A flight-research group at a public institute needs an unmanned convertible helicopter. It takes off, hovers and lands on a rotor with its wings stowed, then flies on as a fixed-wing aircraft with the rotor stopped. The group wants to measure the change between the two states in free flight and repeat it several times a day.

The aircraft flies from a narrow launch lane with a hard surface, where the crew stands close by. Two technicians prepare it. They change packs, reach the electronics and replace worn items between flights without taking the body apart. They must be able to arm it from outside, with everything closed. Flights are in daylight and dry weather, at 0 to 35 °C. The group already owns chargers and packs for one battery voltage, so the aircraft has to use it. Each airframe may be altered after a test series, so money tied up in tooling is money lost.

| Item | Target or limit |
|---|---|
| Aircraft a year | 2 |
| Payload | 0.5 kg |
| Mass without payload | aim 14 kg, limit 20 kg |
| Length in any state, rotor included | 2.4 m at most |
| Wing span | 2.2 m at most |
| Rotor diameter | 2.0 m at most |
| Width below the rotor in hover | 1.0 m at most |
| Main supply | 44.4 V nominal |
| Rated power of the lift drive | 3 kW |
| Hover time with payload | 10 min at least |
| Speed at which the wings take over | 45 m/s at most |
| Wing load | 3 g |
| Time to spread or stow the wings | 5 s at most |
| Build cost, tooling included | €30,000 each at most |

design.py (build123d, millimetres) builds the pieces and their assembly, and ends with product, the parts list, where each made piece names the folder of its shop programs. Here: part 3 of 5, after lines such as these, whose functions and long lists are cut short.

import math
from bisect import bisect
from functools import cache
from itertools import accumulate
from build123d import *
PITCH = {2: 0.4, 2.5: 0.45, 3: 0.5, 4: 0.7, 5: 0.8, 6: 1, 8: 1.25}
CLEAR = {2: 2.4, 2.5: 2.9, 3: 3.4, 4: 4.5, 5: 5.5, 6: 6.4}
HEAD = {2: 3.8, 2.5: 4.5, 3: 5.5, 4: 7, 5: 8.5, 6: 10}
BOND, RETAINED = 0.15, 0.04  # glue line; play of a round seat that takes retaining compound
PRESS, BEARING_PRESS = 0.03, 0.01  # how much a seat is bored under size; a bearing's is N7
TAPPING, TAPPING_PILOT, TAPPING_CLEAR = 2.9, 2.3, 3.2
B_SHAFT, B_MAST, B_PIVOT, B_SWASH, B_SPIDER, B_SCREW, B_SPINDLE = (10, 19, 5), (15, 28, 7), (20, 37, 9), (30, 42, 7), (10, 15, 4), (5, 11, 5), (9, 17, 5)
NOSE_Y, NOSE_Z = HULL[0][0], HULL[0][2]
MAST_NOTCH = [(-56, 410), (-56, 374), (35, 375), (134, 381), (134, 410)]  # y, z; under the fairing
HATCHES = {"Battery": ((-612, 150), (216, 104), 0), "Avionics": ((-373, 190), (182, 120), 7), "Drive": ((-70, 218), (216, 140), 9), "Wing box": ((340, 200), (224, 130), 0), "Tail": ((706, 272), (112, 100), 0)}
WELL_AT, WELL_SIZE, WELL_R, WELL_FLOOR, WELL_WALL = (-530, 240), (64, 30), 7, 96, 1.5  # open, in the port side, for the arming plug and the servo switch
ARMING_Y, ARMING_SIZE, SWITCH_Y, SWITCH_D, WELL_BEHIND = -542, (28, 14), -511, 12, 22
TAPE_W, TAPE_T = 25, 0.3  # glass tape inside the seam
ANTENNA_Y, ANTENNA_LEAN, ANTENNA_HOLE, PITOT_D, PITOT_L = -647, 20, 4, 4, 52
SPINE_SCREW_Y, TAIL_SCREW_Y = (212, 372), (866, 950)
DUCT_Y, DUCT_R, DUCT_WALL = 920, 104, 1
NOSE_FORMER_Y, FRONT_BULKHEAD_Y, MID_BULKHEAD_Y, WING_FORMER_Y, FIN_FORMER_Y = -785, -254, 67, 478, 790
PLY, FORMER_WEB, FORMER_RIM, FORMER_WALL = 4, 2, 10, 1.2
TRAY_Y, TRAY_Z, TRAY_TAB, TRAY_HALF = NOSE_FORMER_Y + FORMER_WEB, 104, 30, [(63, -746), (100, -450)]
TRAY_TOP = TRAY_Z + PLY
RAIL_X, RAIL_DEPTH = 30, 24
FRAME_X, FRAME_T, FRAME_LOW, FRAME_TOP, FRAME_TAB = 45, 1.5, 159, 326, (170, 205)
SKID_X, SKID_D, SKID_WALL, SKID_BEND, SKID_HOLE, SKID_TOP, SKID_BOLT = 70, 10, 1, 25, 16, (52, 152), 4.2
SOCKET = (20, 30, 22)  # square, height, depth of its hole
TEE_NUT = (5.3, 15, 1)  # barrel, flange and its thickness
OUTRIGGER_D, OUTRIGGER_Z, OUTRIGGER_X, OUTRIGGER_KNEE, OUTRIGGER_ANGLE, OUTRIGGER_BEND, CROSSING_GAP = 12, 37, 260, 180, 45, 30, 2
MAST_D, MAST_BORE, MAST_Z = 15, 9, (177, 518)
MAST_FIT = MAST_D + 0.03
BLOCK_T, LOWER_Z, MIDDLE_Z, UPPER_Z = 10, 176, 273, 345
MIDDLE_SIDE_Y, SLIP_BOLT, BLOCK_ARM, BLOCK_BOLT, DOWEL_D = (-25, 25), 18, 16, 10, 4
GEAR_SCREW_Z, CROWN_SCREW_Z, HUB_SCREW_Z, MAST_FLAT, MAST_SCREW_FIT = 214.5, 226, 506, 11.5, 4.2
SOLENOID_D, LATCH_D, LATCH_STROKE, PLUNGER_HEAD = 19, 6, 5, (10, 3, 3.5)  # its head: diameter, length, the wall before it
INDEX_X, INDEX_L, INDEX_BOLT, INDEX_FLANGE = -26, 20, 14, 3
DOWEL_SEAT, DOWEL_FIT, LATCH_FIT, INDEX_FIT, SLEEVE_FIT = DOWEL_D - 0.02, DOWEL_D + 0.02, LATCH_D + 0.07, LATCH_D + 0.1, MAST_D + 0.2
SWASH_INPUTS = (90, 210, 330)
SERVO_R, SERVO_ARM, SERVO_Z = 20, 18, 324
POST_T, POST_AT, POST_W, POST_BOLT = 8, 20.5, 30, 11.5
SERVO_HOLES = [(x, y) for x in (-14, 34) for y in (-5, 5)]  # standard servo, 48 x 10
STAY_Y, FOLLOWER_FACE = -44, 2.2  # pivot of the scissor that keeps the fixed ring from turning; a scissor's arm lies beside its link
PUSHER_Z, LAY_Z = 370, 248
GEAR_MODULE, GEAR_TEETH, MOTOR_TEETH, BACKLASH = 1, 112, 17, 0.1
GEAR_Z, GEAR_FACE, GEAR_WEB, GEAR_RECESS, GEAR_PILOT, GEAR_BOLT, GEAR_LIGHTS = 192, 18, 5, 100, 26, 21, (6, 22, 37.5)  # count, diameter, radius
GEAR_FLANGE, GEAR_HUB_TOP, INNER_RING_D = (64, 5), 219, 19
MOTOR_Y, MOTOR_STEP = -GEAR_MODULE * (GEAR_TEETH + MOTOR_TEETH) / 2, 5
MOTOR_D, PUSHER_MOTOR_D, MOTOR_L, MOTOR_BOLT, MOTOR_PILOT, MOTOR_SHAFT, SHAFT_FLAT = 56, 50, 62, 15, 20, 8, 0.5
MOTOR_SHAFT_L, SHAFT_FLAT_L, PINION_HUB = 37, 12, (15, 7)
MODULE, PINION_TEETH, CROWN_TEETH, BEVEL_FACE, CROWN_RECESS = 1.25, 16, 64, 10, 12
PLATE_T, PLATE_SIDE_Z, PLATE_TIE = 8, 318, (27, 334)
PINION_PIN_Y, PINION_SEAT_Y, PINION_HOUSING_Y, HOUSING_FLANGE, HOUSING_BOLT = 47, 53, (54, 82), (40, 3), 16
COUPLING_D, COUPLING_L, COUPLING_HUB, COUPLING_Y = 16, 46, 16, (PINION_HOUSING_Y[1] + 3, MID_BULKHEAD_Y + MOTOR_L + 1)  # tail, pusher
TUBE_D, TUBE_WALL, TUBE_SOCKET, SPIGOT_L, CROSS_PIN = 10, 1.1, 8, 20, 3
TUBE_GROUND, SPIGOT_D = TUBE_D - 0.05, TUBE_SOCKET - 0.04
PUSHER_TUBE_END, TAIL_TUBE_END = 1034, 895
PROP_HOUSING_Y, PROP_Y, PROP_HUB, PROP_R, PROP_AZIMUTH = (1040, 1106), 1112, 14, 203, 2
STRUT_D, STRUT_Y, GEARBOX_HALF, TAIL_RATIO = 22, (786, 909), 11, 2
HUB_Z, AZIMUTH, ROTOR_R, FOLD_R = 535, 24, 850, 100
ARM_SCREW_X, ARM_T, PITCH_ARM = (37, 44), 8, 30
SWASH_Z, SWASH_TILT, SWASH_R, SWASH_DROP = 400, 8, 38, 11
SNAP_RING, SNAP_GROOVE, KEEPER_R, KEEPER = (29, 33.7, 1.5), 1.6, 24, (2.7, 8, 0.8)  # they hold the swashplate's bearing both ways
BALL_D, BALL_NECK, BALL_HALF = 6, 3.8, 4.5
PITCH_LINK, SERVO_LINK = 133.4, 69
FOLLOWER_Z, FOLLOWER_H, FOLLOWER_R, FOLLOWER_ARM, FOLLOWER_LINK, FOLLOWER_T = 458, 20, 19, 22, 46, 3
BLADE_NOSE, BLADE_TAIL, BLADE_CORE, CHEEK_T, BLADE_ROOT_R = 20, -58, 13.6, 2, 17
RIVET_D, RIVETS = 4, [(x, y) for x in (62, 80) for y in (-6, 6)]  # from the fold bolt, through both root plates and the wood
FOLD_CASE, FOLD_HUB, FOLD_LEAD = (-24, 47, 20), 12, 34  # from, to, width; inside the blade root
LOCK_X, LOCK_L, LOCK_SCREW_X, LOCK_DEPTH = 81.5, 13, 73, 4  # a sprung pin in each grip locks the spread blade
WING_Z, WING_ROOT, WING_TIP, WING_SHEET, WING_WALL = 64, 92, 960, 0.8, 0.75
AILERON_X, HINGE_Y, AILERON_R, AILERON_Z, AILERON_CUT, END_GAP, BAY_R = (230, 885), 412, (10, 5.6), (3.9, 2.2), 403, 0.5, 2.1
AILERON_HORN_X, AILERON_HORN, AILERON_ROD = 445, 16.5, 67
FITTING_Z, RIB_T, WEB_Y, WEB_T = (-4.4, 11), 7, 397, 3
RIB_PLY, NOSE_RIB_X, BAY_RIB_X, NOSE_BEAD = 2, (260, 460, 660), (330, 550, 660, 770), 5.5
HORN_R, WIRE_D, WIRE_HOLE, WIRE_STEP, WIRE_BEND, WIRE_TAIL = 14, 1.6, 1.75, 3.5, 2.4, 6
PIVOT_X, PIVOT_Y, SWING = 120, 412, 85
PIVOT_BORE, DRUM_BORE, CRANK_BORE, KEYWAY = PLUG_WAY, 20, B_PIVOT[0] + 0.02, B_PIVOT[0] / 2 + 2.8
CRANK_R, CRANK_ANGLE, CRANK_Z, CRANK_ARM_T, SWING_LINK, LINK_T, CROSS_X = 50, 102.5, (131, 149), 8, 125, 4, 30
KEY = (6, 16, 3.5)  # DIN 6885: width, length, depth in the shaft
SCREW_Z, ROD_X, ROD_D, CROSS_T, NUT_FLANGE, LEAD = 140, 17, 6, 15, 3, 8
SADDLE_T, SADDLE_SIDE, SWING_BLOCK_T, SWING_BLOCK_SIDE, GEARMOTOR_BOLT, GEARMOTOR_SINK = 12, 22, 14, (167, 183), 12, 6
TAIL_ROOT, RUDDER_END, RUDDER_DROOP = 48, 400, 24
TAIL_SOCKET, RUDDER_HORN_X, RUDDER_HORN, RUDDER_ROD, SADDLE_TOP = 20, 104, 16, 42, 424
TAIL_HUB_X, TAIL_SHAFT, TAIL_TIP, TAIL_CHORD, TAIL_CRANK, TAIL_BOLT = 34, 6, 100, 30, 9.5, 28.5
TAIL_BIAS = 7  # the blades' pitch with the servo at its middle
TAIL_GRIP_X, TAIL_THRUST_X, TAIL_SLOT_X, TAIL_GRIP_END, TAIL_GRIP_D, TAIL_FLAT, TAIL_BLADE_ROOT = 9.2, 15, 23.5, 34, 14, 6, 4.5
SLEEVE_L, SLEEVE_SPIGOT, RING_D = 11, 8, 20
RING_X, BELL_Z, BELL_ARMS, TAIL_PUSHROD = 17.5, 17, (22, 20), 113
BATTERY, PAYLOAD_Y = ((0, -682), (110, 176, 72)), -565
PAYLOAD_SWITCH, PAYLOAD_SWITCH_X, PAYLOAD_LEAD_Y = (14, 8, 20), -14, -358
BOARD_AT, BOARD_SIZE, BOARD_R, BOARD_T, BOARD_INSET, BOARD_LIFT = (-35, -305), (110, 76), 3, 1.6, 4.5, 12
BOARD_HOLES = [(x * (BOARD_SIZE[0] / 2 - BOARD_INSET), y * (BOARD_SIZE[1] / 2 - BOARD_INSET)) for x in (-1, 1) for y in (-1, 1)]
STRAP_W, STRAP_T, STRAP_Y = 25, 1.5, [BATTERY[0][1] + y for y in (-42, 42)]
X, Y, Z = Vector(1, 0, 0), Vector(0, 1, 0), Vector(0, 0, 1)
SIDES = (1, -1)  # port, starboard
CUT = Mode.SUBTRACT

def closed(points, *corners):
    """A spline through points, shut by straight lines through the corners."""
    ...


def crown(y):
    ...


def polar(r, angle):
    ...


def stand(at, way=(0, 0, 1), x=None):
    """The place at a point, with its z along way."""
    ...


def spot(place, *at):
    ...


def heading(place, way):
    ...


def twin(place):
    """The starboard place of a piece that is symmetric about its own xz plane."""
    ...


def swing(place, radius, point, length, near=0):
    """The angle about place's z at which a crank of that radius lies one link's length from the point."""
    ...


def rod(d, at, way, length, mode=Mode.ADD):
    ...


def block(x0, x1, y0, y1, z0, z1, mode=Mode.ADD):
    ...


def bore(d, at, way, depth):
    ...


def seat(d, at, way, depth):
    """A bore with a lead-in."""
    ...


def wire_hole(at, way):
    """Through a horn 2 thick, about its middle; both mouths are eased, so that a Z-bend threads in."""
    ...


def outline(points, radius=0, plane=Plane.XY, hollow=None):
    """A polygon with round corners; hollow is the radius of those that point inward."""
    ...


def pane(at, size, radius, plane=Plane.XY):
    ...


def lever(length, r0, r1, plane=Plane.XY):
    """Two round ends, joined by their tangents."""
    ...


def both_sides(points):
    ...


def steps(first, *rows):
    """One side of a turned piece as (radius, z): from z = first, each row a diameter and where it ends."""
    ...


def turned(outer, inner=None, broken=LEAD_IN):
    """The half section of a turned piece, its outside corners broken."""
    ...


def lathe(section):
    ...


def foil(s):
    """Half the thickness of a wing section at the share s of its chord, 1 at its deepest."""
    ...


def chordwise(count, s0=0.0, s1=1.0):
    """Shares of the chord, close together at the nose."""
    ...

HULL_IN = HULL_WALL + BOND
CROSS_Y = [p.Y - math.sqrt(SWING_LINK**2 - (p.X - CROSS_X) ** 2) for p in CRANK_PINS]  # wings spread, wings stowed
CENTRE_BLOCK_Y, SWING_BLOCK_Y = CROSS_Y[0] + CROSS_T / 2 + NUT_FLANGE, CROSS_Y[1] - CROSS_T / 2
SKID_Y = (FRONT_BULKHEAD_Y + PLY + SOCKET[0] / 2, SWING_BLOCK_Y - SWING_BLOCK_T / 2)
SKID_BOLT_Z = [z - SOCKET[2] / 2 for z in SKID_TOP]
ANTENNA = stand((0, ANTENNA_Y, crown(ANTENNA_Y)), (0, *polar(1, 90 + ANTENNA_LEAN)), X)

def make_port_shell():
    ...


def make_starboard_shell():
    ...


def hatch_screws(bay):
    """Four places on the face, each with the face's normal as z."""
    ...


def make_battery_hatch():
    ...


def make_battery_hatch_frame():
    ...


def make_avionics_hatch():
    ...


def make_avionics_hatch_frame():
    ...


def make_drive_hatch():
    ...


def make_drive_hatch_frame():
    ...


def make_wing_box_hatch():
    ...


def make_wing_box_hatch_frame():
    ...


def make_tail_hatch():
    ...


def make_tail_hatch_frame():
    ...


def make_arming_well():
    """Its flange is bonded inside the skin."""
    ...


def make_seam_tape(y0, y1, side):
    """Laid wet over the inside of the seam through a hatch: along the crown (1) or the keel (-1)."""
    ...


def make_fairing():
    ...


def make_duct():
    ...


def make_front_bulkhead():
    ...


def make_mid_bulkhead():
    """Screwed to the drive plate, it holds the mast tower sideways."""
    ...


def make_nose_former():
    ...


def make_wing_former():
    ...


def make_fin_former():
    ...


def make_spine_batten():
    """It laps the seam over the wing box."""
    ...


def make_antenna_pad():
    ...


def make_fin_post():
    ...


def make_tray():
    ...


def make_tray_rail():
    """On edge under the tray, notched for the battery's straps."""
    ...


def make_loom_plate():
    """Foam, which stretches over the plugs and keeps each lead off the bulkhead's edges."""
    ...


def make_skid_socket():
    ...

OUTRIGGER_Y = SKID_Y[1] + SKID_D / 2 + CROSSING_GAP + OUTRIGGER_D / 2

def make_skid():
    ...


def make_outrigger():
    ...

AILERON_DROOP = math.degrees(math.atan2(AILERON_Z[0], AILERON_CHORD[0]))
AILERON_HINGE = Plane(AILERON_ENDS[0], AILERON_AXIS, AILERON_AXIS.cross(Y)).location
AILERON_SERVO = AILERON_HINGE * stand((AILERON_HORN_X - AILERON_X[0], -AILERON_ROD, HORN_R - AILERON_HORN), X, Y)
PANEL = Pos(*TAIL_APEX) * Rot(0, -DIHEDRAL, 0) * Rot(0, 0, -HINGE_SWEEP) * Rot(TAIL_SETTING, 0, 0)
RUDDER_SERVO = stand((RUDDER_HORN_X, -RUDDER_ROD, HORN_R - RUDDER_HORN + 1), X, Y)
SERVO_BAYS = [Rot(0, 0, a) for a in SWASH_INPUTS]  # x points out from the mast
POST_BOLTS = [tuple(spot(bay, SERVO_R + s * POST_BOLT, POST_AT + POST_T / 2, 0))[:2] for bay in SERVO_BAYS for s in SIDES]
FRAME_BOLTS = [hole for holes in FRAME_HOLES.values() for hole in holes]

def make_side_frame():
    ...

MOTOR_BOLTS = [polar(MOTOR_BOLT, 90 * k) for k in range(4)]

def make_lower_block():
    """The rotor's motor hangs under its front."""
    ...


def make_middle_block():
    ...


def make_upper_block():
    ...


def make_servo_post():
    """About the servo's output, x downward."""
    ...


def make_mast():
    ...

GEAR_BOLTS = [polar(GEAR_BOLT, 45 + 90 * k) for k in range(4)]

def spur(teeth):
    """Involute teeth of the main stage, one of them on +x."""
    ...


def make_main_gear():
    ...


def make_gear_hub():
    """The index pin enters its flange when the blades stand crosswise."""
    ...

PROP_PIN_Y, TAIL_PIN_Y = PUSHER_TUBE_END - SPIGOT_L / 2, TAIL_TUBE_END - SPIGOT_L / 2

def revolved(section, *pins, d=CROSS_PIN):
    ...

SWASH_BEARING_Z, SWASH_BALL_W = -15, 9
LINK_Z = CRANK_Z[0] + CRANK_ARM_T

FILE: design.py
def make_crosshead():
    with BuildPart() as head:
        extrude(outline(both_sides([(CROSS_X + 7, -10), (CROSS_X + 7, LINK_Z - SCREW_Z), (22, LINK_Z - SCREW_Z), (21, 5), (10, 9)]), 1, Plane.XZ, 2.2), CROSS_T / 2, both=True)
        seat(12 - PRESS, (0, CROSS_T / 2, 0), -Y, CROSS_T)
        for side in SIDES:
            bore(ROD_D + 0.1, (side * ROD_X, -CROSS_T / 2, 0), Y, CROSS_T)
            bore(5, (side * CROSS_X, 0, LINK_Z - SCREW_Z), -Z, 12)
    return head.part


def make_wing_crank():
    high = CRANK_Z[1] - CRANK_Z[0]
    with BuildPart() as crank:
        extrude(lever(CRANK_R, 16, 7), CRANK_ARM_T)
        rod(32, (0, 0, 0), Z, high)
        bore(12, (CRANK_R / 2 + 2, 0, 0), Z, CRANK_ARM_T)
        seat(CRANK_BORE, (0, 0, high), -Z, high)
        block(0, KEYWAY, -KEY[0] / 2, KEY[0] / 2, 0, high, CUT)
        bore(5, (CRANK_R, 0, 0), Z, CRANK_ARM_T)
    return crank.part


def make_swing_link():
    with BuildPart() as link:
        extrude(lever(SWING_LINK, 6.5, 6.5), LINK_T)
        for x in (0, SWING_LINK):
            bore(6.1, (x, 0, 0), Z, LINK_T)
    return link.part


# ---------------------------------------------------------------- tail rotor: z along its shaft, x along its blades
SPIDER_Z = RING_X - TAIL_HUB_X - B_SPIDER[2] / 2
YOKE_Z, SLEEVE_BORE, CRANK_PIN_FIT = SPIDER_Z + B_SPIDER[2] + 1, TAIL_SHAFT + 0.03, 2.03
SLEEVE = turned(steps(SPIDER_Z, (B_SPIDER[0] - RETAINED, YOKE_Z - 1), (11.5, YOKE_Z), (SLEEVE_SPIGOT, SPIDER_Z + SLEEVE_L)), steps(SPIDER_Z, (SLEEVE_BORE, SPIDER_Z + SLEEVE_L)), 0.1)
RING = turned(steps(-B_SPIDER[2] / 2 - 1, (RING_D, B_SPIDER[2] / 2)), steps(-B_SPIDER[2] / 2 - 1, (B_SPIDER[1] - 2, -B_SPIDER[2] / 2), (B_SPIDER[1] + RETAINED, B_SPIDER[2] / 2)), 0.3)


def make_tail_hub():
    with BuildPart() as hub:
        block(-9, 9, -5, 5, -4, 5)
        bore(TAIL_SHAFT, (0, 0, -4), Z, 9)
        bore(2, (0, -5, 0.5), Y, 10)
        bore(3, (-9, 0, 0), X, 18)
    return hub.part


def make_tail_grip():
    with BuildPart() as grip:
        rod(TAIL_GRIP_D, (TAIL_GRIP_X, 0, 0), X, TAIL_GRIP_END - TAIL_GRIP_X)
        extrude(lever(TAIL_CRANK, TAIL_GRIP_D / 2, 2.8, Plane((TAIL_GRIP_X, 0, 0), (0, *polar(1, TAIL_BIAS)), X)), 4)
        bore(4.03, (TAIL_GRIP_X, 0, 0), X, 10)
        bore(9.2, (TAIL_THRUST_X, 0, 0), X, 20)
        block(TAIL_SLOT_X, 40, -8, 8, -TAIL_BLADE_ROOT / 2 - 0.05, TAIL_BLADE_ROOT / 2 + 0.05, CUT)
        for side in SIDES:
            block(TAIL_SLOT_X, 40, -8, 8, side * TAIL_FLAT, side * 8, CUT)
        bore(3.1, (TAIL_BOLT, 0, -8), Z, 16)
        bore(CRANK_PIN_FIT, (TAIL_GRIP_X, *polar(TAIL_CRANK, TAIL_BIAS)), X, 4)
    return grip.part


def make_pitch_sleeve():
    return revolved(SLEEVE)


def make_pitch_spider():
    with BuildPart() as spider:
        extrude(outline([(8.5, 5.2), (8.5, 13), (3, 13), (-8.5, -1), (-8.5, -13), (-3, -13), (8.5, 1)], 0, Plane.XY.offset(YOKE_Z)), 4.5)
        rod(SLEEVE_SPIGOT + 5, (0, 0, YOKE_Z), Z, 4.5)
        for side in SIDES:
            block(side * 3, side * 8.5, side * 5.2, side * 13, YOKE_Z, 4.5)
            block(side * 2, side * 9, side * 7.5, side * 14, -1.12, 1.12, CUT)
        bore(SLEEVE_SPIGOT + BOND, (0, 0, YOKE_Z), Z, 5)
    return spider.part


def make_pitch_ring():
    with BuildPart() as ring:
        lathe(RING)
        bore(2, (RING_D / 2, 0, 0), -X, RING_D / 2)
    return ring.part


def make_bell_crank():
    with BuildPart() as crank:
        extrude(outline([(4.5, -4.5), (4.5, BELL_ARMS[0] + 4.5), (-4.5, BELL_ARMS[0] + 4.5), (-4.5, 4.5), (-BELL_ARMS[1] - 3, 3), (-BELL_ARMS[1] - 3, -3), (-4.5, -4.5)], 2.5), 1, both=True)
        bore(4.1, (0, 0, -1), Z, 2)
        bore(4.1, (0, BELL_ARMS[0], -1), Z, 2)
        wire_hole((-BELL_ARMS[1], 0, 0), Z)
    return crank.part


def make_conversion_board():
    with BuildPart() as board:
        extrude(pane((0, 0), BOARD_SIZE, BOARD_R), BOARD_T)
        for x, y in BOARD_HOLES:
            bore(3.2, (x, y, 0), Z, BOARD_T)
    return board.part


# ---------------------------------------------------------------- standard parts
def hexagon(flats, z0, z1, mode=Mode.ADD):
    extrude(outline([polar(flats / math.sqrt(3), 60 * k) for k in range(6)], 0, Plane.XY.offset(z0)), z1 - z0, mode=mode)


@cache
def make_cap_screw(d, length):
    with BuildPart() as screw:
        rod(HEAD[d], (0, 0, 0), Z, d)
        rod(d, (0, 0, 0), -Z, length)
        hexagon({2.5: 2, 3: 2.5}.get(d, d - 1), d / 2, d, CUT)
    return screw.part


@cache
def make_button_screw(length):
    with BuildPart() as screw:
        lathe([(0, -length), (1.5, -length), (1.5, 0), (2.85, 0), (2.85, 0.3), (2.3, 1.1), (1.2, 1.65), (0, 1.65)])
        hexagon(2, 0.6, 2, CUT)
    return screw.part


def make_insert():
    return revolved(turned(steps(-4, (4, 0)), steps(-4, (3, 0)), 0))


def make_rivet(grip):
    head = [(3.5, 0), (3.1, 1.2), (1.8, 2.1), (0, 2.4)]
    return revolved([*((r, -grip - z) for r, z in head[::-1]), (RIVET_D / 2, -grip), (RIVET_D / 2, 0), *head])


def make_saddle_washer():
    """Between a skid's leg, along x, and the cross tube, along y."""
    with BuildPart() as washer:
        rod(9, (0, 0, -2), Z, CROSSING_GAP + 4)
        bore(SKID_D, (-10, 0, -SKID_D / 2), X, 20)
        bore(OUTRIGGER_D, (0, -10, CROSSING_GAP + OUTRIGGER_D / 2), Y, 20)
        bore(SKID_BOLT, (0, 0, -2), Z, 10)
    return washer.part


@cache
def make_tapping_screw(length):
    return revolved([(0, -length), (0.3, -length), (TAPPING / 2, 2.3 - length), (TAPPING / 2, 0), (2.75, 0), (2.75, 1.4), (1.8, 2.4), (0, 2.4)])


@cache
def make_set_screw(d, length):
    return revolved(turned(steps(-length, (d, 0))))


@cache
def make_shoulder_screw(d, length, thread, reach):
    """Its shoulder stands on z = 0."""
    with BuildPart() as screw:
        lathe(turned(steps(-reach, (thread, 0), (d - 0.02, length), (d + 2.5 + (d > 4), length + d * 0.6)), broken=0.2))
        hexagon(d / 2, length + d * 0.2, length + d, CUT)
    return screw.part


@cache
def make_nut(d, flats, high, tall):
    with BuildPart() as nut:
        hexagon(flats, 0, high)
        rod(flats - 1, (0, 0, 0), Z, tall)
        bore(d, (0, 0, 0), Z, tall)
    return nut.part


@cache
def make_ring(d, outside, wide):
    return revolved(turned(steps(0, (outside, wide)), steps(0, (d, wide)), 0))


def make_snap_ring():
    with BuildPart() as ring:
        add(make_ring(*SNAP_RING))
        block(0, SNAP_RING[1], -1, 1, 0, SNAP_RING[2], CUT)
    return ring.part


def make_tee_nut():
    d, flange, thick = TEE_NUT
    return revolved(turned(steps(-thick, (flange, 0), (d, PLY)), steps(-thick, (4, PLY)), 0))


@cache
def make_pin(d, length):
    return revolved(turned(steps(0, (d, length)), broken=0.2))


def race(size):
    return size[0] + 0.34 * (size[1] - size[0])


def make_inner_ring(size):
    return make_ring(size[0], race(size), size[2])


def make_outer_ring(size):
    return make_ring(race(size) + 0.5, size[1], size[2])


def make_collar():
    with BuildPart() as collar:
        lathe(turned(steps(0, (19, 0.5), (24, 8)), steps(0, (MAST_D, 8)), 0.2))
        bore(4, (0, 0, 4.2), X, 13)
    return collar.part


def make_lock_nut():
    with BuildPart() as nut:
        lathe([(10, 0), (13, 0), (16, 1.5), (16, 6), (10, 6)])
        with PolarLocations(16, 4):
            Box(4, 4, 14, mode=CUT)
    return nut.part


def make_key(size):
    with BuildPart() as key:
        extrude(pane((0, 0), size[:2], size[0] / 2 - 0.01, Plane.YZ), size[0])
    return key.part


def make_lead_bush():
    return revolved(turned(steps(-5, (PIVOT_BORE + 0.3, 0), (PIVOT_BORE + 4, 2)), steps(-5, (4, 2)), 0.3))


def make_spacer():
    with BuildPart() as spacer:
        hexagon(5.5, 0, BOARD_LIFT)
        bore(3, (0, 0, 0), Z, BOARD_LIFT)
    return spacer.part


# ---------------------------------------------------------------- bought units
PINION_SCREW_Z, COUPLING_SCREW_Z = GEAR_FACE + 1 + PINION_HUB[1] / 2, COUPLING_HUB - 6


def make_swash_servo():
    with BuildPart() as case:
        extrude(pane((10, 0), (40, 20), 1.5), -37)
        block(-17, 37, -10, 10, -10, -7.5)
        bore(6.1, (0, 0, 0), -Z, 5)
        for x, y in SERVO_HOLES:
            bore(CLEAR[2.5], (x, y, 0), -Z, 11)
    return case.part


def make_swash_horn():
    with BuildPart() as horn:
        rod(6, (0, 0, -4.9), Z, 6)
        extrude(lever(SERVO_ARM, 4.5, 3, Plane.XY.offset(0.5)), 5.5)
        bore(2.5, (SERVO_ARM, 0, 0), Z, 6)
    return horn.part


def make_slim_servo():
    with BuildPart() as case:
        block(-7, 23, -5, 5, -40.5, -5.5)
        bore(5.1, (0, 0, -5.5), -Z, 5)
    return case.part

def make_slim_horn():
    with BuildPart() as horn:
        rod(5, (0, 0, -10.4), Z, 6)
        rod(7, (0, 0, -5.4), Z, 5)
        extrude(lever(HORN_R, 3.5, 2.4), 1, both=True)
        wire_hole((HORN_R, 0, 0), Z)
    return horn.part


def make_link_ball():
    with BuildPart() as ball:
        Sphere(BALL_D / 2)
        rod(BALL_NECK, (0, 0, -BALL_HALF), Z, 2 * BALL_HALF)
        bore(2.6, (0, 0, -BALL_HALF), Z, 2 * BALL_HALF)
    return ball.part


def rod_end(place):
    with Locations(place):
        Cylinder(4.6, 2.6)
    rod(4.4, spot(place, 4.2, 0, 0), heading(place, X), 11)
    with Locations(place):
        Sphere(BALL_D / 2 + 0.03, mode=CUT)


@cache
def make_ball_link(length):
    """Along x; its two eyes stand at a right angle."""
    with BuildPart() as link:
        rod(3, (6, 0, 0), X, length - 12)
        rod_end(Pos(0, 0, 0))
        rod_end(stand((length, 0, 0), Y, -X))
    return link.part


def make_follower_link(eye):
    with BuildPart() as link:
        extrude(lever(FOLLOWER_LINK - 14, 4.2, 2.2), FOLLOWER_FACE, both=True)
        rod_end(stand((FOLLOWER_LINK, 0, 0), eye, -X))
        bore(3, (0, 0, -3), Z, 6)
    return link.part


def make_swash_ball():
    with BuildPart() as ball:
        Sphere(11)
        block(-12, 12, -12, 12, -6, 6, Mode.INTERSECT)
        bore(MAST_D + 0.04, (0, 0, -6), Z, 12)
    return ball.part


def make_swash_race():
    with BuildPart() as ring:
        Cylinder(13, SWASH_BALL_W)
        Sphere(11.03, mode=CUT)
    return ring.part


def mast_hub(z0, z1, screw):
    """A hub with two flats, for screws into the mast."""
    with BuildPart() as hub:
        rod(26, (0, 0, z0), Z, z1 - z0)
        block(-14, 14, -MAST_FLAT, MAST_FLAT, z0, z1, Mode.INTERSECT)
        bore(MAST_SCREW_FIT, (0, -14, screw), Y, 28)
    return hub.part


def make_solenoid(length):
    """Its pin leaves at z = 0."""
    d, head, wall = PLUNGER_HEAD
    with BuildPart() as case:
        lathe(turned(steps(-length, (SOLENOID_D, 0))))
        bore(d + 0.1, (0, 0, -wall), -Z, head + LATCH_STROKE)
        bore(LATCH_FIT, (0, 0, 0), -Z, wall)
    return case.part


def make_plunger(reach):
    """Drawn out, as it stands in its solenoid."""
    d, head, wall = PLUNGER_HEAD
    return revolved(turned(steps(-wall - head, (d, -wall), (LATCH_D, reach))))


def make_index_solenoid():
    with BuildPart() as case:
        extrude(pane((0, 0), (12, 2 * INDEX_BOLT + 8), 4), -INDEX_FLANGE)
        bore(SOLENOID_D - 2, (0, 0, 0), -Z, INDEX_FLANGE)
        add(make_solenoid(INDEX_L))
        for side in SIDES:
            bore(CLEAR[3], (0, side * INDEX_BOLT, 0), -Z, INDEX_FLANGE)
    return case.part


def bevel(teeth, mate, foot):
    """A straight bevel gear with its apex at the origin and its body toward -z."""
    r, cone = MODULE * teeth / 2, math.atan2(teeth, mate)
    reach = r / math.sin(cone)

    def rim(rise, share=1.0):
        return share * (r + rise * math.cos(cone)), share * (-reach * math.cos(cone) + rise * math.sin(cone))

    toe, root = 1 - BEVEL_FACE / reach, -1.25 * MODULE
    back = r / math.cos(cone)
    base = back * math.cos(math.radians(20))

    def half(rise):
        lean = math.acos(min(base / (back + rise), 1))
        return ((math.pi * MODULE / 2 - 0.2) / (2 * back) + 0.014904 - math.tan(lean) + lean) / math.cos(cone)

    rises = [root - 0.2, -0.5 * MODULE, 0, 0.5 * MODULE, 0.95 * MODULE]

    def flank_points(share):
        edge = [(rim(e, share), s * half(e)) for s, order in ((-1, rises), (1, rises[::-1])) for e in order]
        way, at = Vector(math.sin(cone), 0, -math.cos(cone)), share * reach
        points = [Vector(p[0] * math.cos(a), p[0] * math.sin(a), p[1]) for p, a in edge]
        return Wire.make_polygon([p * (at / p.dot(way)) for p in points])

    tooth = Solid.make_loft([flank_points(1), flank_points(toe)], ruled=True)
    heel, tip = rim(root, 1.004), rim(root, toe - 0.004)
    with BuildPart() as gear:
        lathe([(0, foot), (heel[0], foot), heel, tip, (0, tip[1])])
        add([Rot(0, 0, 360 * k / teeth) * tooth for k in range(teeth)])
    return gear.part


def make_crown_wheel():
    """About the apex of its cone."""
    foot = GEAR_HUB_TOP - LAY_Z
    with BuildPart() as wheel:
        add(Rot(0, 0, (90 - AZIMUTH - 180 / CROWN_TEETH) % (360 / CROWN_TEETH)) * bevel(CROWN_TEETH, PINION_TEETH, -15))
        add(mast_hub(foot, -14, CROWN_SCREW_Z - LAY_Z))
        bore(56, (0, 0, -CROWN_RECESS), Z, 10)
        bore(MAST_FIT, (0, 0, foot), Z, 40)
    return wheel.part


def make_bevel_pinion():
    with BuildPart() as pinion:
        add(bevel(PINION_TEETH, CROWN_TEETH, -PINION_SEAT_Y))
        bore(8, (0, 0, -PINION_SEAT_Y), Z, 30)
        bore(CROSS_PIN, (-10, 0, -PINION_PIN_Y), X, 20)
    return pinion.part


def make_slip_ring():
    with BuildPart() as case:
        rod(22, (0, 0, 0), -Z, 28)
        extrude(pane((0, 0), (26, 2 * SLIP_BOLT + 8), 10), -2.5)
        bore(MAST_BORE + 0.1, (0, 0, 0), -Z, 10)
        for side in SIDES:
            bore(CLEAR[3], (0, side * SLIP_BOLT, 0), -Z, 3)
    return case.part


def make_slip_rotor():
    return revolved(turned(steps(-9.9, (MAST_BORE, 0), (MAST_BORE - BOND, 10))))


def make_box(x, y, z):
    with BuildPart() as box:
        extrude(pane((0, 0), (x, y), min(x, y, z) / 8), z)
    return box.part


def make_motor_stator(d):
    """Its mounting face is at z = 0."""
    with BuildPart() as stator:
        lathe(turned(steps(-2, (MOTOR_PILOT - 0.05, 0), (d, 10), (d - 10, MOTOR_L - 8)), steps(-2, (MOTOR_SHAFT + 0.05, MOTOR_L - 8))))
        for x, y in MOTOR_BOLTS:
            bore(4, (x, y, 0), Z, 8)
    return stator.part


def make_motor_rotor(d, first, last):
    """The bell, and a shaft between two stations with a flat on its longer end."""
    flat = (first, first + SHAFT_FLAT_L) if -first > last - MOTOR_L else (last - SHAFT_FLAT_L, last)
    with BuildPart() as rotor:
        lathe([(0, MOTOR_L - 7.9), (d / 2 - 4.6, MOTOR_L - 7.9), (d / 2 - 4.6, 11), (d / 2, 11), (d / 2, MOTOR_L - 5), (d / 2 - 5, MOTOR_L), (0, MOTOR_L)])
        rod(MOTOR_SHAFT, (0, 0, first), Z, last - first)
        block(MOTOR_SHAFT / 2 - SHAFT_FLAT, MOTOR_SHAFT, -4, 4, *flat, CUT)
    return rotor.part


def make_motor_pinion():
    """Its teeth stand 1 past the main gear's on each side."""
    with BuildPart() as pinion:
        extrude(Pos(0, 0, -1) * spur(MOTOR_TEETH), GEAR_FACE + 2, Z)
        rod(PINION_HUB[0], (0, 0, GEAR_FACE + 1), Z, PINION_HUB[1])
        bore(MOTOR_SHAFT + 0.02, (0, 0, -1), Z, 30)
        bore(4, (0, 0, PINION_SCREW_Z), X, 10)
    return pinion.part


def make_coupling():
    """Both hubs and the sliding ball-ended link between them, as one."""
    tube = COUPLING_L - SPIGOT_L
    with BuildPart() as coupling:
        lathe(turned(steps(0, (COUPLING_D, COUPLING_HUB + 2), (9, tube - 2), (COUPLING_D, COUPLING_L))))
        bore(MOTOR_SHAFT + 0.02, (0, 0, 0), Z, COUPLING_HUB)
        bore(TUBE_D, (0, 0, tube), Z, SPIGOT_L)
        bore(4, (0, 0, COUPLING_SCREW_Z), X, 10)
        bore(CROSS_PIN, (-10, 0, tube + SPIGOT_L / 2), X, 20)
    return coupling.part


def make_arming_plug():
    """The socket's flange stands on z = 0, and the looped plug on it."""
    with BuildPart() as plug:
        extrude(pane((0, 0), ARMING_SIZE, 2), -WELL_BEHIND)
        extrude(pane((0, 0), [v + 5 for v in ARMING_SIZE], 3), 2)
        extrude(pane((0, 0), [v - 2 for v in ARMING_SIZE], 5), 18)
    return plug.part


def make_servo_switch():
    return revolved(turned(steps(-WELL_BEHIND, (SWITCH_D, 0), (SWITCH_D + 4, 2), (SWITCH_D - 3, 12))))


def make_payload_switch():
    """The tray's top is at z = 0; the plunger is drawn pressed, as the payload holds it."""
    body, plunger, long = PAYLOAD_SWITCH
    return revolved(turned(steps(-PLY - long, (body, -PLY), (plunger, -0.2))))


def make_propeller():
    """16 x 14 inch, three blades; it turns about +z and blows toward +z."""
    sections = []
    for r, chord, thick in ((10, 15, 9), (32, 21, 6.5), (62, 31, 5), (105, 35, 4), (150, 29, 3), (185, 19, 2), (PROP_R, 7, 1.2)):
        twist = min(math.degrees(math.atan2(14 * 25.4, 2 * math.pi * r)), 32)
        sections.append(Wire.make_ellipse(chord / 2, thick / 2, Plane((r, 0, PROP_HUB / 2), (0, *polar(1, -twist)), X)))
    with BuildPart() as propeller:
        rod(34, (0, 0, 0), Z, PROP_HUB)
        add([Rot(0, 0, 120 * k) * Solid.make_loft(sections) for k in range(3)])
        bore(8.05, (0, 0, 0), Z, PROP_HUB)
    return propeller.part


def make_fold_case():
    x0, x1, wide = FOLD_CASE
    with BuildPart() as case:
        extrude(pane(((x0 + x1) / 2, 0), (x1 - x0, wide), 4), BLADE_CORE / 2 - 0.05, both=True)
        extrude(lever(x1, BLADE_ROOT_R, BLADE_ROOT_R - 1), 10, both=True, mode=Mode.INTERSECT)
        seat(LATCH_FIT, (-BLADE_ROOT_R, 0, 0), X, LOCK_DEPTH + 0.5)
        bore(FOLD_HUB + 0.05, (0, 0, -10), Z, 20)
    return case.part


def make_swing_gearmotor():
    with BuildPart() as case:
        lathe(turned(steps(-66, (29, -30), (32, 0), (12, 3))))
        bore(8.05, (0, 0, 3), -Z, 12)
        for side in SIDES:
            bore(3, (0, side * GEARMOTOR_BOLT, 0), -Z, 6)
    return case.part


def make_lead_screw():
    end = CENTRE_BLOCK_Y - SWING_BLOCK_Y + SWING_BLOCK_T
    return revolved(turned(steps(-8.9, (8, end - 1), (B_SCREW[0], end + B_SCREW[2] + 1))))


def make_lead_nut():
    return revolved(turned(steps(-CROSS_T / 2, (12, CROSS_T / 2), (18, CROSS_T / 2 + NUT_FLANGE)), steps(-CROSS_T / 2, (8.05, CROSS_T / 2 + NUT_FLANGE)), 0.2))


BELL_AT = (RING_X, -BELL_ARMS[0])


def make_tail_gearbox():
    """About the crossing of its shafts."""
    with BuildPart() as case:
        Box(2 * GEARBOX_HALF, 2 * GEARBOX_HALF, 2 * GEARBOX_HALF)
        chamfer(case.edges().filter_by(Axis.X).group_by(Axis.Y)[-1], 6)
        rod(19, (0, -GEARBOX_HALF, 0), -Y, 11.9)
        block(3, GEARBOX_HALF, -GEARBOX_HALF, -5, 0, BELL_Z - 2)
        extrude(outline([(3, -5), (3, -12), (14, -26), (21, -26), (21, -18), (GEARBOX_HALF, -5)], 2, Plane.XY.offset(GEARBOX_HALF + 0.3)), BELL_Z - 1.1 - GEARBOX_HALF - 0.3)
        bore(3, (*BELL_AT, BELL_Z), -Z, 6)
        bore(SPIGOT_D + 0.05, (0, -30, 0), Y, 32)
        bore(TAIL_SHAFT + 0.05, (-8, 0, 0), X, 20)
    return case.part


def make_gearbox_input():
    return revolved(turned(steps(TAIL_TUBE_END - SPIGOT_L, (SPIGOT_D, DUCT_Y - TAIL_SHAFT / 2 - 0.5))), TAIL_PIN_Y)


def make_gearbox_output():
    with BuildPart() as shaft:
        lathe(turned(steps(-TAIL_HUB_X - 7.9, (TAIL_SHAFT, 5))))
        bore(2, (0, -5, 0.5), Y, 10)
    return shaft.part


def make_tail_blade():
    nose, tail, start = TAIL_CHORD * 0.3, -TAIL_CHORD * 0.7, TAIL_GRIP_END + 1
    top = [(start, nose + (tail - nose) * s, 1.5 * foil(s) + 0.45 * s) for s in chordwise(9)]
    with BuildPart() as blade:
        extrude(Face(closed([(x, y, -z) for x, y, z in top[::-1]] + top[1:])), TAIL_TIP - start, X)
        extrude(outline([(start, -5), (48, tail - 1), (TAIL_TIP, tail - 1), (TAIL_TIP, nose + 1), (42, nose + 1), (start, 5)]), 4, both=True, mode=Mode.INTERSECT)
        block(TAIL_SLOT_X + 0.5, start + 3, -5, 5, -TAIL_BLADE_ROOT / 2, TAIL_BLADE_ROOT / 2)
        bore(3.1, (TAIL_BOLT, 0, -3), Z, 6)
    return blade.part


def make_ball_stud():
    """Its shoulder stands on z = 0."""
    with BuildPart() as stud:
        lathe(turned(steps(-2.2, (2, 0), (3.6, 1.2), (2.6, BELL_Z - RING_D / 2)), broken=0.2))
        with Locations((0, 0, BELL_Z - RING_D / 2)):
            Sphere(2)
    return stud.part


def make_antenna():
    return revolved([(0, -8), (ANTENNA_HOLE / 2, -8), (ANTENNA_HOLE / 2, 0.3), (2.6, 0.3), (2.6, 7), (3.6, 9), (3.6, 28), (2.4, 30), (0, 30)])


def make_strap():
    wide, _, high = BATTERY[1]
    with BuildPart() as strap:
        for grow, mode in ((STRAP_T, Mode.ADD), (0, CUT)):
            block(-wide / 2 - grow, wide / 2 + grow, -STRAP_W / 2, STRAP_W / 2, -PLY - grow, high + grow, mode)
    return strap.part


HALF_TURNS = [Rot(0, 0, 0), Rot(0, 0, 180)]
ROTOR = Rot(0, 0, AZIMUTH)
HUB = Pos(0, 0, HUB_Z) * ROTOR
TURNING = Pos(0, 0, SWASH_Z) * ROTOR * Rot(SWASH_TILT, 0, 0)
SWASH_AXIS = heading(TURNING, Z)
STAYED = Vector(0, -SWASH_R, -SWASH_DROP)  # the ball by which the fixed ring is kept from turning


def fixed_ring(place):
    """The swashplate's place, turned about its axis until that ball lies in the centre plane."""
    axis = heading(place, Z)
    square = stand(place.position, axis, axis.cross(X).cross(axis))
    return square * Rot(0, 0, math.degrees(math.asin(spot(square, *STAYED).X / STAYED.Y / heading(square, X).X)))


FIXED = fixed_ring(TURNING)


def link_place(foot, head):
    """A link from one ball to another, its first eye square to the first ball's axis."""
    along = (head.position - foot.position).normalized()
    return stand(foot.position, along.cross(heading(foot, Z)).cross(along), along)


def aimed(place, point):
    """The place, turned about its z until its x points at the point."""
    p = (place.inverse() * Pos(point)).position
    return place * Rot(0, 0, math.degrees(math.atan2(p.Y, p.X)))


SERVOS = [bay * stand((SERVO_R, POST_AT - 10, SERVO_Z), -Y, -Z) for bay in SERVO_BAYS]
POSTS = [servo * Pos(0, 0, -10) for servo in SERVOS]
INPUTS = [bay * stand((SWASH_R, 0, -SWASH_DROP), X) for bay in SERVO_BAYS]
INPUT_BALLS = [FIXED * ball for ball in INPUTS]


def horn_angles(ring):
    """The three servos' angles that set the fixed ring in this place."""
    return [swing(servo * Pos(0, 0, 6 + BALL_HALF), SERVO_ARM, (ring * ball).position, SERVO_LINK, 90) for servo, ball in zip(SERVOS, INPUTS)]


HORNS = [servo * Rot(0, 0, angle) for servo, angle in zip(SERVOS, horn_angles(FIXED))]
HORN_BALLS = [horn * Pos(SERVO_ARM, 0, 6 + BALL_HALF) for horn in HORNS]
RING_BALLS = [TURNING * half * stand((0, PITCH_ARM, 0), Y) for half in HALF_TURNS]
BLADE_PITCH = [swing(HUB * half * stand((0, 0, 0), X, Y), PITCH_ARM, ball.position, PITCH_LINK) for half, ball in zip(HALF_TURNS, RING_BALLS)]
GRIPS = [HUB * half * Rot(pitch, 0, 0) for half, pitch in zip(HALF_TURNS, BLADE_PITCH)]
ARM_BALLS = [grip * stand((0, PITCH_ARM, 0), -X) for grip in GRIPS]
FOLDS = [grip * Pos(FOLD_R, 0, 0) for grip in GRIPS]
FOLLOWER = Pos(0, 0, FOLLOWER_Z) * ROTOR
# two scissors take the turning ring round with the mast, and a third holds the fixed ring back
FOLLOWER_BALLS = [*(TURNING * half * stand((PITCH_ARM, 0, 0), X) for half in HALF_TURNS), FIXED * stand(STAYED, X)]
FOLLOWER_PIVOTS = [*(FOLLOWER * half * stand((FOLLOWER_R, 0, 0), Y, X) for half in HALF_TURNS), stand((0, STAY_Y, UPPER_Z + BLOCK_T / 2), X, -Y)]
SCISSOR_BASES, SCISSOR_RINGS = ["rotor", "rotor", "frame"], ["turning ring", "turning ring", "fixed ring"]
FOLLOWER_ARMS = [pivot * Rot(0, 0, swing(pivot, FOLLOWER_ARM, ball.position, FOLLOWER_LINK)) for pivot, ball in zip(FOLLOWER_PIVOTS, FOLLOWER_BALLS)]
FOLLOWER_LINKS = [aimed(arm * Pos(FOLLOWER_ARM, 0, 0), ball.position) for arm, ball in zip(FOLLOWER_ARMS, FOLLOWER_BALLS)]

LAY, PUSHER = (stand((0, 0, z), Y, X) for z in (LAY_Z, PUSHER_Z))  # their z is the station y
SHAFTS, SHAFT_BODIES = [LAY, PUSHER], ["layshaft", "pusher"]
COUPLINGS = [shaft * Pos(0, 0, y) for shaft, y in zip(SHAFTS, COUPLING_Y)]
MOTOR, PUSHER_MOTOR = stand((0, MOTOR_Y, LOWER_Z + MOTOR_STEP), -Z, X), PUSHER * Pos(0, 0, MID_BULKHEAD_Y)
MESH = 90 - ((AZIMUTH + 90) * GEAR_TEETH + 180) / MOTOR_TEETH  # a tooth of the pinion stands in a gap of the main gear
MAIN_GEAR, MOTOR_PINION = Pos(0, 0, GEAR_Z) * ROTOR, Pos(0, MOTOR_Y, GEAR_Z) * Rot(0, 0, MESH % (360 / MOTOR_TEETH))
INDEX = Pos(INDEX_X, 0, LOWER_Z)
LOCKS = [grip * stand((LOCK_X, 0, 0), X, Z) for grip in GRIPS]
KEEPERS = [FIXED * stand((*polar(KEEPER_R, a), SWASH_BEARING_Z), -Z) for a in SWASH_INPUTS]
CUPS = [shaft * Pos(0, 0, y) for shaft, y in ((LAY, WING_FORMER_Y), (PUSHER, WING_FORMER_Y), (PUSHER, FIN_FORMER_Y))]
TAIL_ROTOR = stand((TAIL_HUB_X, DUCT_Y, LAY_Z), X, Z)
TAIL_GRIPS = [TAIL_ROTOR * half for half in HALF_TURNS]
TAIL_BLADES = [grip * Rot(-TAIL_BIAS, 0, 0) for grip in TAIL_GRIPS]
PITCH_RING = stand((RING_X, DUCT_Y, LAY_Z), X, Z)
BELL = Pos(RING_X, DUCT_Y - BELL_ARMS[0], LAY_Z + BELL_Z)
TAIL_SERVO = BELL * stand((-BELL_ARMS[1] - HORN_R, -TAIL_PUSHROD, 0), -Z, X)

WINGS = Pos(0, 0, WING_Z)
PIVOTS = [Pos(PIVOT_X, PIVOT_Y) * Rot(0, 0, CRANK_ANGLE), Pos(-PIVOT_X, PIVOT_Y) * Rot(0, 0, 180 - CRANK_ANGLE)]
SWING_LINKS = [aimed(Pos(s * CROSS_X, CROSS_Y[0], LINK_Z), spot(pivot, CRANK_R, 0, 0)) for s, pivot in zip(SIDES, PIVOTS)]
SWING_MOTOR = stand((0, SWING_BLOCK_Y - SWING_BLOCK_T, SCREW_Z), Y, X)
AILERON = WINGS * AILERON_HINGE
AILERON_SET = AILERON * Rot(-AILERON_DROOP, 0, 0)
RUDDER = PANEL * Rot(-RUDDER_DROOP, 0, 0)
# for the aileron and the ruddervator: the servo, the hole in the surface's horn, the rod between them
SURFACE_SERVOS = [WINGS * AILERON_SERVO, PANEL * RUDDER_SERVO]
SURFACE_HOLES = [spot(AILERON_SET, AILERON_HORN_X - AILERON_X[0], 0, -AILERON_HORN), spot(RUDDER, RUDDER_HORN_X, 0, -RUDDER_HORN)]
SURFACE_HORNS = [servo * Rot(0, 0, swing(servo, HORN_R, hole, length, -90)) for servo, hole, length in zip(SURFACE_SERVOS, SURFACE_HOLES, (AILERON_ROD, RUDDER_ROD))]
SURFACE_RODS = [aimed(horn * Pos(HORN_R, 0, 0), hole) for horn, hole in zip(SURFACE_HORNS, SURFACE_HOLES)]
PIN_STICKS = RIB_T  # how far a hinge pin stands out of its surface
ARMING, SERVO_SWITCH = (stand((WELL_FLOOR, y, WELL_AT[1]), X, Y) for y in (ARMING_Y, SWITCH_Y))
# the bolts through the skids' rear legs point aft: where the head bears, and the grip
SKID_BOLTS = [
    (stand((side * SKID_X, y, z), -Y), grip) for y, z, grip in (
        (SKID_Y[1] - SKID_D / 2, OUTRIGGER_Z, SKID_D + CROSSING_GAP + OUTRIGGER_D),
        (SWING_BLOCK_Y - SWING_BLOCK_T, SKID_BOLT_Z[1], SWING_BLOCK_T),
    ) for side in SIDES
]


def pair(place):
    return [place, twin(place)]


def each(places, *locals_):
    """Every local place on every one of the places."""
    return [place * local for place in places for local in locals_]


def flat_pair(x):
    """A plywood rib in each wing."""
    return [WINGS * Pos(x, 0, 0), WINGS * Pos(-x - RIB_PLY, 0, 0)]


def along_x(x, way=1):
    return stand((x, 0, 0), way * X, Z)


def on_tray(unit_):
    return Pos(*unit_[0], TRAY_TOP)


# ---------------------------------------------------------------- the parts list
PIECES, PLACES, BODIES = {}, {}, {"frame": []}
CREAM, WHITE, BLACK = "#e4dfcf paint", "#efe9e0 paint", "black anodised aluminium"
AL, AL7, STEEL, NYLON, ACETAL = "aluminium 6061-T6", "aluminium 7075-T6", "alloy steel 42CrMo4", "PA12", "acetal (POM)"
RAW = "white plastic"


def made(material, finish=None, **more):
    return dict(material=material, finish=finish or material, **more)


def bought(name, finish=None, grams=None, threads=None, **more):
    return {k: v for k, v in dict(bought=name, finish=finish, grams=grams, threads=threads, **more).items() if v}


def thread(d, at, way, length, male=False, pitch=None):
    return {"male": male, "d": d, "pitch": pitch or PITCH[d], "from": list(at), "to": list(Vector(at) + Vector(way) * length)}


def put(name, what, shape, places, bodies="frame"):
    """Enters a piece in the parts list, and gives its copies; they are shared out evenly among the bodies."""
    places, bodies = places if isinstance(places, list) else [places], [bodies] if isinstance(bodies, str) else bodies
    PIECES[name] = what if "bought" in what else dict(folder=name.lower().replace(" ", "_"), **what)
    PLACES[name] = places
    for k in range(len(places)):
        BODIES.setdefault(bodies[k * len(bodies) // len(places)], []).append(f"{name}-{k + 1}")
    return [place * shape for place in places]


def caps(name, d, length, places, bodies="frame"):
    return put(name, bought(f"ISO4762 M{d}x{length}", "blackened steel"), make_cap_screw(d, length), places, bodies)


def grubs(name, length, places, bodies):
    return put(name, bought(f"ISO4026 M4x{length}", "blackened steel"), make_set_screw(4, length), places, bodies)


def tappers(name, length, places):
    return put(name, bought(f"TAPPING {TAPPING}x{length}", "blackened steel"), make_tapping_screw(length), places)


def pins(name, d, length, places, bodies):
    return put(name, bought(f"ISO2338 {d}x{length}"), make_pin(d, length), places, bodies)


def spring_pins(name, d, length, places, bodies):
    return put(name, bought(f"spring pin ISO 8752 {d} x {length}", "blackened steel", material="spring steel"), make_ring(0.6 * d, d + 0.04, length), places, bodies)


def shoulders(name, d, length, m, reach, places, bodies):
    return put(name, bought(f"shoulder screw {d} x {length} M{m}", "steel", threads=[thread(m, (0, 0, 0), -Z, reach, True)], material="steel"), make_shoulder_screw(d, length, m, reach), places, bodies)


def washers(name, size, places, bodies, sold_as="shim ring DIN 988", **more):
    return put(name, bought(f"{sold_as} {' x '.join(map(str, size))}", **{"finish": "steel", "material": "steel", **more}), make_ring(*size), places, bodies)


BEARINGS = {B_SHAFT: "BEARING 6800", B_MAST: "BEARING 6902", B_PIVOT: "ball bearing 6904", B_SCREW: "BEARING 685", B_SWASH: "ball bearing 6806", B_SPIDER: "ball bearing 6700", B_SPINDLE: "ball bearing 689"}
BEARING_GRAMS = {B_SHAFT: 5.5, B_MAST: 16, B_PIVOT: 36, B_SCREW: 1.9, B_SWASH: 25, B_SPIDER: 1.9, B_SPINDLE: 4.4}  # from the catalogue


def outers(name, size, places, bodies="frame"):
    return put(f"{name} bearing outer", bought(BEARINGS[size], "steel", round(BEARING_GRAMS[size] * 0.65, 1)), make_outer_ring(size), places, bodies)


def inners(name, size, bodies):
    return put(f"{name} bearing inner", bought(BEARINGS[size], "steel", round(BEARING_GRAMS[size] * 0.35, 1)), make_inner_ring(size), PLACES[f"{name} bearing outer"], bodies)


def tape(seam):
    y0, y1, side = SEAMS[seam]
    grams = round((y1 - y0) * TAPE_W * TAPE_T * 0.0016, 1)
    return put(f"{seam} tape", bought(f"glass tape {TAPE_W} wide in epoxy resin, {y1 - y0 - 4} long", "white fabric", grams, material="fabric"), make_seam_tape(y0, y1, side), HERE)


def named(text):
    return [f"port {text}", f"starboard {text}"]


def numbered(text, count):
    return [f"{text} {k + 1}" for k in range(count)]


MOTOR_NAME = "brushless outrunner motor 44 V 3 kW 290 Kv with Hall sensors"
PUSHER_NAME = "brushless outrunner motor 44 V 2.6 kW 230 Kv"
INDEX_NAME = "solenoid index pin 24 V 6 W, stroke 5, sprung back, with position switch"
LOCK_NAME = "solenoid lock pin 24 V 4 W, stroke 5, sprung out, with position switch"
THRUST_NAME = "needle thrust bearing AX 3.5 9 17 with its plate CP 2 9 17"
BEVEL_NAME = "matched bevel reducer set 4:1 module 1.25, acetal wheel on an aluminium hub and steel pinion, to run dry"
SLIP_NAME = "capsule slip ring 12 ways 2 A"
ENCODER_NAME = "absolute magnetic ring encoder 5 V"
SERVO_NAME = "standard brushless servo 7.4 V 3 Nm"
SLIM_NAME = "slim wing servo 7.4 V 0.9 Nm"
FOLD_NAME = "flat worm geared motor 24 V 6 W 500:1 with end switches"
SWING_NAME = "planetary geared motor 24 V 45 W 51:1 with encoder, no-back brake and lead screw Tr8x8"
GEARBOX_NAME = "bevel tail gearbox 1:2"
BALL_NAME = "spherical plain bearing GE15C"
INPUT_NAME, PITCH_NAME, RADIUS_NAME = f"turnbuckle with 6 mm ball rod ends, {SERVO_LINK} long", f"turnbuckle with 6 mm ball rod ends, {PITCH_LINK} long", "radius arm with 6 mm ball rod end"
RADIUS_ARM = bought(RADIUS_NAME, "black plastic", 2, [thread(3, (0, 0, FOLLOWER_FACE), -Z, 2 * FOLLOWER_FACE)])
RESIN = bought("epoxy resin filled with microballoons", "white plastic", 14, material="resin")
HERE = Pos(0, 0, 0)
BLADES, GRIP_BODIES, WING_BODIES = numbered("blade", 2), numbered("grip", 2), named("wing")
LOCK_BODIES = numbered("lock pin", 2)
# each length of tape along the seam: its ends, and crown (1) or keel (-1)
SEAMS = {
    "Nose keel": (NOSE_FORMER_Y + FORMER_RIM, FRONT_BULKHEAD_Y, -1), "Drive keel": (FRONT_BULKHEAD_Y + PLY, MID_BULKHEAD_Y - 8, -1),
    "Wing keel": (MID_BULKHEAD_Y + PLY, WING_FORMER_Y, -1), "Tail keel": (WING_FORMER_Y + FORMER_RIM, FIN_FORMER_Y, -1),
    "Nose crown": (ANTENNA_Y + 16, FRONT_BULKHEAD_Y, 1), "Drive crown": (FRONT_BULKHEAD_Y + PLY, MAST_NOTCH[0][0], 1), "Tail crown": (WING_FORMER_Y + FORMER_RIM, FIN_FORMER_Y, 1),
}
PLY_RIBS = [f"{place} nose rib" for place in ("Inner", "Middle", "Outer")] + [f"{place} bay rib" for place in ("First", "Second", "Third", "Fourth")]
TRAY_UNITS = ("Servo pack", "Radio", "Pusher controller", "Power cut", "Branch fuse", "Autopilot", "Converter", "Motor controller")
SLIM_BODIES = [*named("aileron servo"), *named("ruddervator servo"), "tail servo"]

if __name__ == "__main__":
    assembly = Compound(children=[
        # fuselage
        *put("Port shell", made("ABS", CREAM), make_port_shell(), HERE),  # Port shell
        *put("Starboard shell", made("ABS", CREAM), make_starboard_shell(), HERE),  # Starboard shell
        *put("Battery hatch", made(NYLON, CREAM), make_battery_hatch(), HERE),  # Battery hatch
        *put("Battery hatch frame", made(NYLON, RAW), make_battery_hatch_frame(), HERE),  # Battery hatch frame
        *put("Avionics hatch", made(NYLON, CREAM), make_avionics_hatch(), HERE),  # Avionics hatch
        *put("Avionics hatch frame", made(NYLON, RAW), make_avionics_hatch_frame(), HERE),  # Avionics hatch frame
        *put("Drive hatch", made(NYLON, CREAM), make_drive_hatch(), HERE),  # Drive hatch
        *put("Drive hatch frame", made(NYLON, RAW), make_drive_hatch_frame(), HERE),  # Drive hatch frame
        *put("Wing box hatch", made(NYLON, CREAM), make_wing_box_hatch(), HERE),  # Wing box hatch
        *put("Wing box hatch frame", made(NYLON, RAW), make_wing_box_hatch_frame(), HERE),  # Wing box hatch frame
        *put("Tail hatch", made(NYLON, CREAM), make_tail_hatch(), HERE),  # Tail hatch
        *put("Tail hatch frame", made(NYLON, RAW), make_tail_hatch_frame(), HERE),  # Tail hatch frame
        *put("Hatch screw", bought("ISO7380 M3x6", "blackened steel"), make_button_screw(6), [screw * Pos(0, 0, 0.02) for bay in HATCHES for screw in hatch_screws(bay)]),  # Hatch screw
        *put("Hatch insert", bought("INSERT M3x4"), make_insert(), each(PLACES["Hatch screw"], Pos(0, 0, -HULL_IN - 0.1))),  # Hatch insert
        *put("Arming well", made(NYLON, CREAM), make_arming_well(), HERE),  # Arming well
        *tape("Nose keel"),  # Nose keel tape
        *tape("Drive keel"),  # Drive keel tape
        *tape("Wing keel"),  # Wing keel tape
        *tape("Tail keel"),  # Tail keel tape
        *tape("Nose crown"),  # Nose crown tape
        *tape("Drive crown"),  # Drive crown tape
        *tape("Tail crown"),  # Tail crown tape
        *put("Fairing", made(NYLON, CREAM), make_fairing(), HERE),  # Fairing
        *put("Duct", made(NYLON, CREAM), make_duct(), HERE),  # Duct
        *put("Nose former", made(NYLON, RAW), make_nose_former(), HERE),  # Nose former
        *put("Front bulkhead", made("plywood"), make_front_bulkhead(), HERE),  # Front bulkhead
        *put("Mid bulkhead", made("plywood"), make_mid_bulkhead(), HERE),  # Mid bulkhead
        *put("Wing former", made(NYLON, RAW), make_wing_former(), HERE),  # Wing former
        *put("Fin former", made(NYLON, RAW), make_fin_former(), HERE),  # Fin former
        *put("Spine batten", made(NYLON, RAW), make_spine_batten(), HERE),  # Spine batten
        *tappers("Spine screw", 9.5, [Pos(0, y, crown(y) + 0.03) for y in SPINE_SCREW_Y]),  # Spine screw
        *put("Fin post", made(NYLON, RAW), make_fin_post(), HERE),  # Fin post
        *put("Tray", made("plywood"), make_tray(), Pos(0, 0, TRAY_Z)),  # Tray

        *put("Tray rail", made("plywood"), make_tray_rail(), [Pos(x, 0, TRAY_Z) for x in (RAIL_X, -RAIL_X - PLY)]),  # Tray rail
        *put("Loom plate", made("foam", "dark grey foam"), make_loom_plate(), Pos(0, FRONT_BULKHEAD_Y, 0)),  # Loom plate
        *put("Skid socket", made(NYLON, RAW), make_skid_socket(), [Pos(s * SKID_X, SKID_Y[0], SKID_TOP[0]) for s in SIDES]),  # Skid socket
        *put("Skid", made(AL, BLACK), make_skid(), [Pos(s * SKID_X, 0, 0) for s in SIDES]),  # Skid
        *put("Outrigger", made(AL, BLACK), make_outrigger(), Pos(0, OUTRIGGER_Y, OUTRIGGER_Z)),  # Outrigger
        *put("Saddle washer", bought("double saddle washer M4 for tubes of 10 and 12", "black plastic", material="PA6"), make_saddle_washer(), [stand((s * SKID_X, SKID_Y[1] + SKID_D / 2, OUTRIGGER_Z), Y, Z) for s in SIDES]),  # Saddle washer
        *caps("Skid bolt", 4, 30, [place for place, _ in SKID_BOLTS[:2]]),  # Skid bolt
        *caps("Leg bolt", 4, 20, [place for place, _ in SKID_BOLTS[2:]]),  # Leg bolt
        *put("Skid nut", bought("ISO10511 M4"), make_nut(4, 7, 3.2, 5), [place * stand((0, 0, -grip), -Z) for place, grip in SKID_BOLTS]),  # Skid nut
        *put("Tee nut", bought("pronged tee nut M4", "zinc steel", threads=[thread(4, (0, 0, -TEE_NUT[2]), Z, TEE_NUT[2] + PLY)], material="steel"), make_tee_nut(), [stand((s * SKID_X, FRONT_BULKHEAD_Y, SKID_BOLT_Z[0]), Y) for s in SIDES]),  # Tee nut
        *put("Bulkhead washer", bought("ISO7089 M4"), make_ring(4.3, 9, 0.8), [stand((s * x, y, z), Y) for x, y, z in ((SKID_X, SKID_Y[0] + SOCKET[0] / 2, SKID_BOLT_Z[0]), (PLATE_TIE[0], MID_BULKHEAD_Y + PLY, PLATE_TIE[1])) for s in SIDES]),  # Bulkhead washer
        *caps("Socket bolt", 4, 25, each(PLACES["Bulkhead washer"][:2], Pos(0, 0, 0.8))),  # Socket bolt
        *caps("Bulkhead screw", 4, 12, each(PLACES["Bulkhead washer"][2:], Pos(0, 0, 0.8))),  # Bulkhead screw
        *put("Antenna pad", made(NYLON, RAW), make_antenna_pad(), HERE),  # Antenna pad
        *put("Antenna", bought("stub antenna 2.4 GHz", "black plastic", 4), make_antenna(), ANTENNA),  # Antenna
        *washers("Pitot tube", (2.4, PITOT_D, PITOT_L), stand((0, NOSE_Y + 0.2, NOSE_Z), Y), "frame", "pitot tube", finish="blackened steel"),  # Pitot tube
        # frame and mast tower
        *put("Side frame", made(AL7, BLACK), make_side_frame(), [Pos(FRAME_X, 0, 0), Pos(-FRAME_X - FRAME_T, 0, 0)]),  # Side frame
        *caps("Frame screw", 4, 8, [stand((s * (FRAME_X + FRAME_T), y, z), s * X) for y, z in FRAME_BOLTS for s in SIDES]),  # Frame screw
        *put("Lower block", made(AL), make_lower_block(), Pos(0, 0, LOWER_Z)),  # Lower block
        *put("Middle block", made(AL), make_middle_block(), Pos(0, 0, MIDDLE_Z)),  # Middle block
        *put("Upper block", made(AL), make_upper_block(), Pos(0, 0, UPPER_Z)),  # Upper block
        *put("Servo post", made(AL), make_servo_post(), POSTS),  # Servo post
        *caps("Post screw", 3, 16, [stand((x, y, z), way) for z, way in ((MIDDLE_Z, -Z), (UPPER_Z + BLOCK_T, Z)) for x, y in POST_BOLTS]),  # Post screw
        *outers("Mast", B_MAST, [Pos(0, 0, z) for z in (LOWER_Z + BLOCK_T - B_MAST[2], MIDDLE_Z, UPPER_Z + BLOCK_T - B_MAST[2])]),  # Mast bearing outer
        *inners("Mast", B_MAST, "rotor"),  # Mast bearing inner
        *put("Mast", made(STEEL, "steel"), make_mast(), ROTOR, "rotor"),  # Mast
        *put("Collar", bought("stepped shaft collar 15 x 24 x 8", "aluminium", 6, [thread(4, (MAST_D / 2, 0, 4.2), X, 4.5)]), make_collar(), Pos(0, 0, UPPER_Z + BLOCK_T), "rotor"),  # Collar
        *grubs("Collar screw", 4, each(PLACES["Collar"], stand((MAST_D / 2 + 4, 0, 4.2), X)), "rotor"),  # Collar screw
        *put("Gear hub", made(AL7, "aluminium"), make_gear_hub(), ROTOR, "rotor"),  # Gear hub
        *put("Main gear", made(ACETAL, RAW), make_main_gear(), MAIN_GEAR, "rotor"),  # Main gear
        *put("Gear washer", bought("ISO7089 M4"), make_ring(4.3, 9, 0.8), [MAIN_GEAR * Pos(x, y, GEAR_WEB) for x, y in GEAR_BOLTS], "rotor"),  # Gear washer
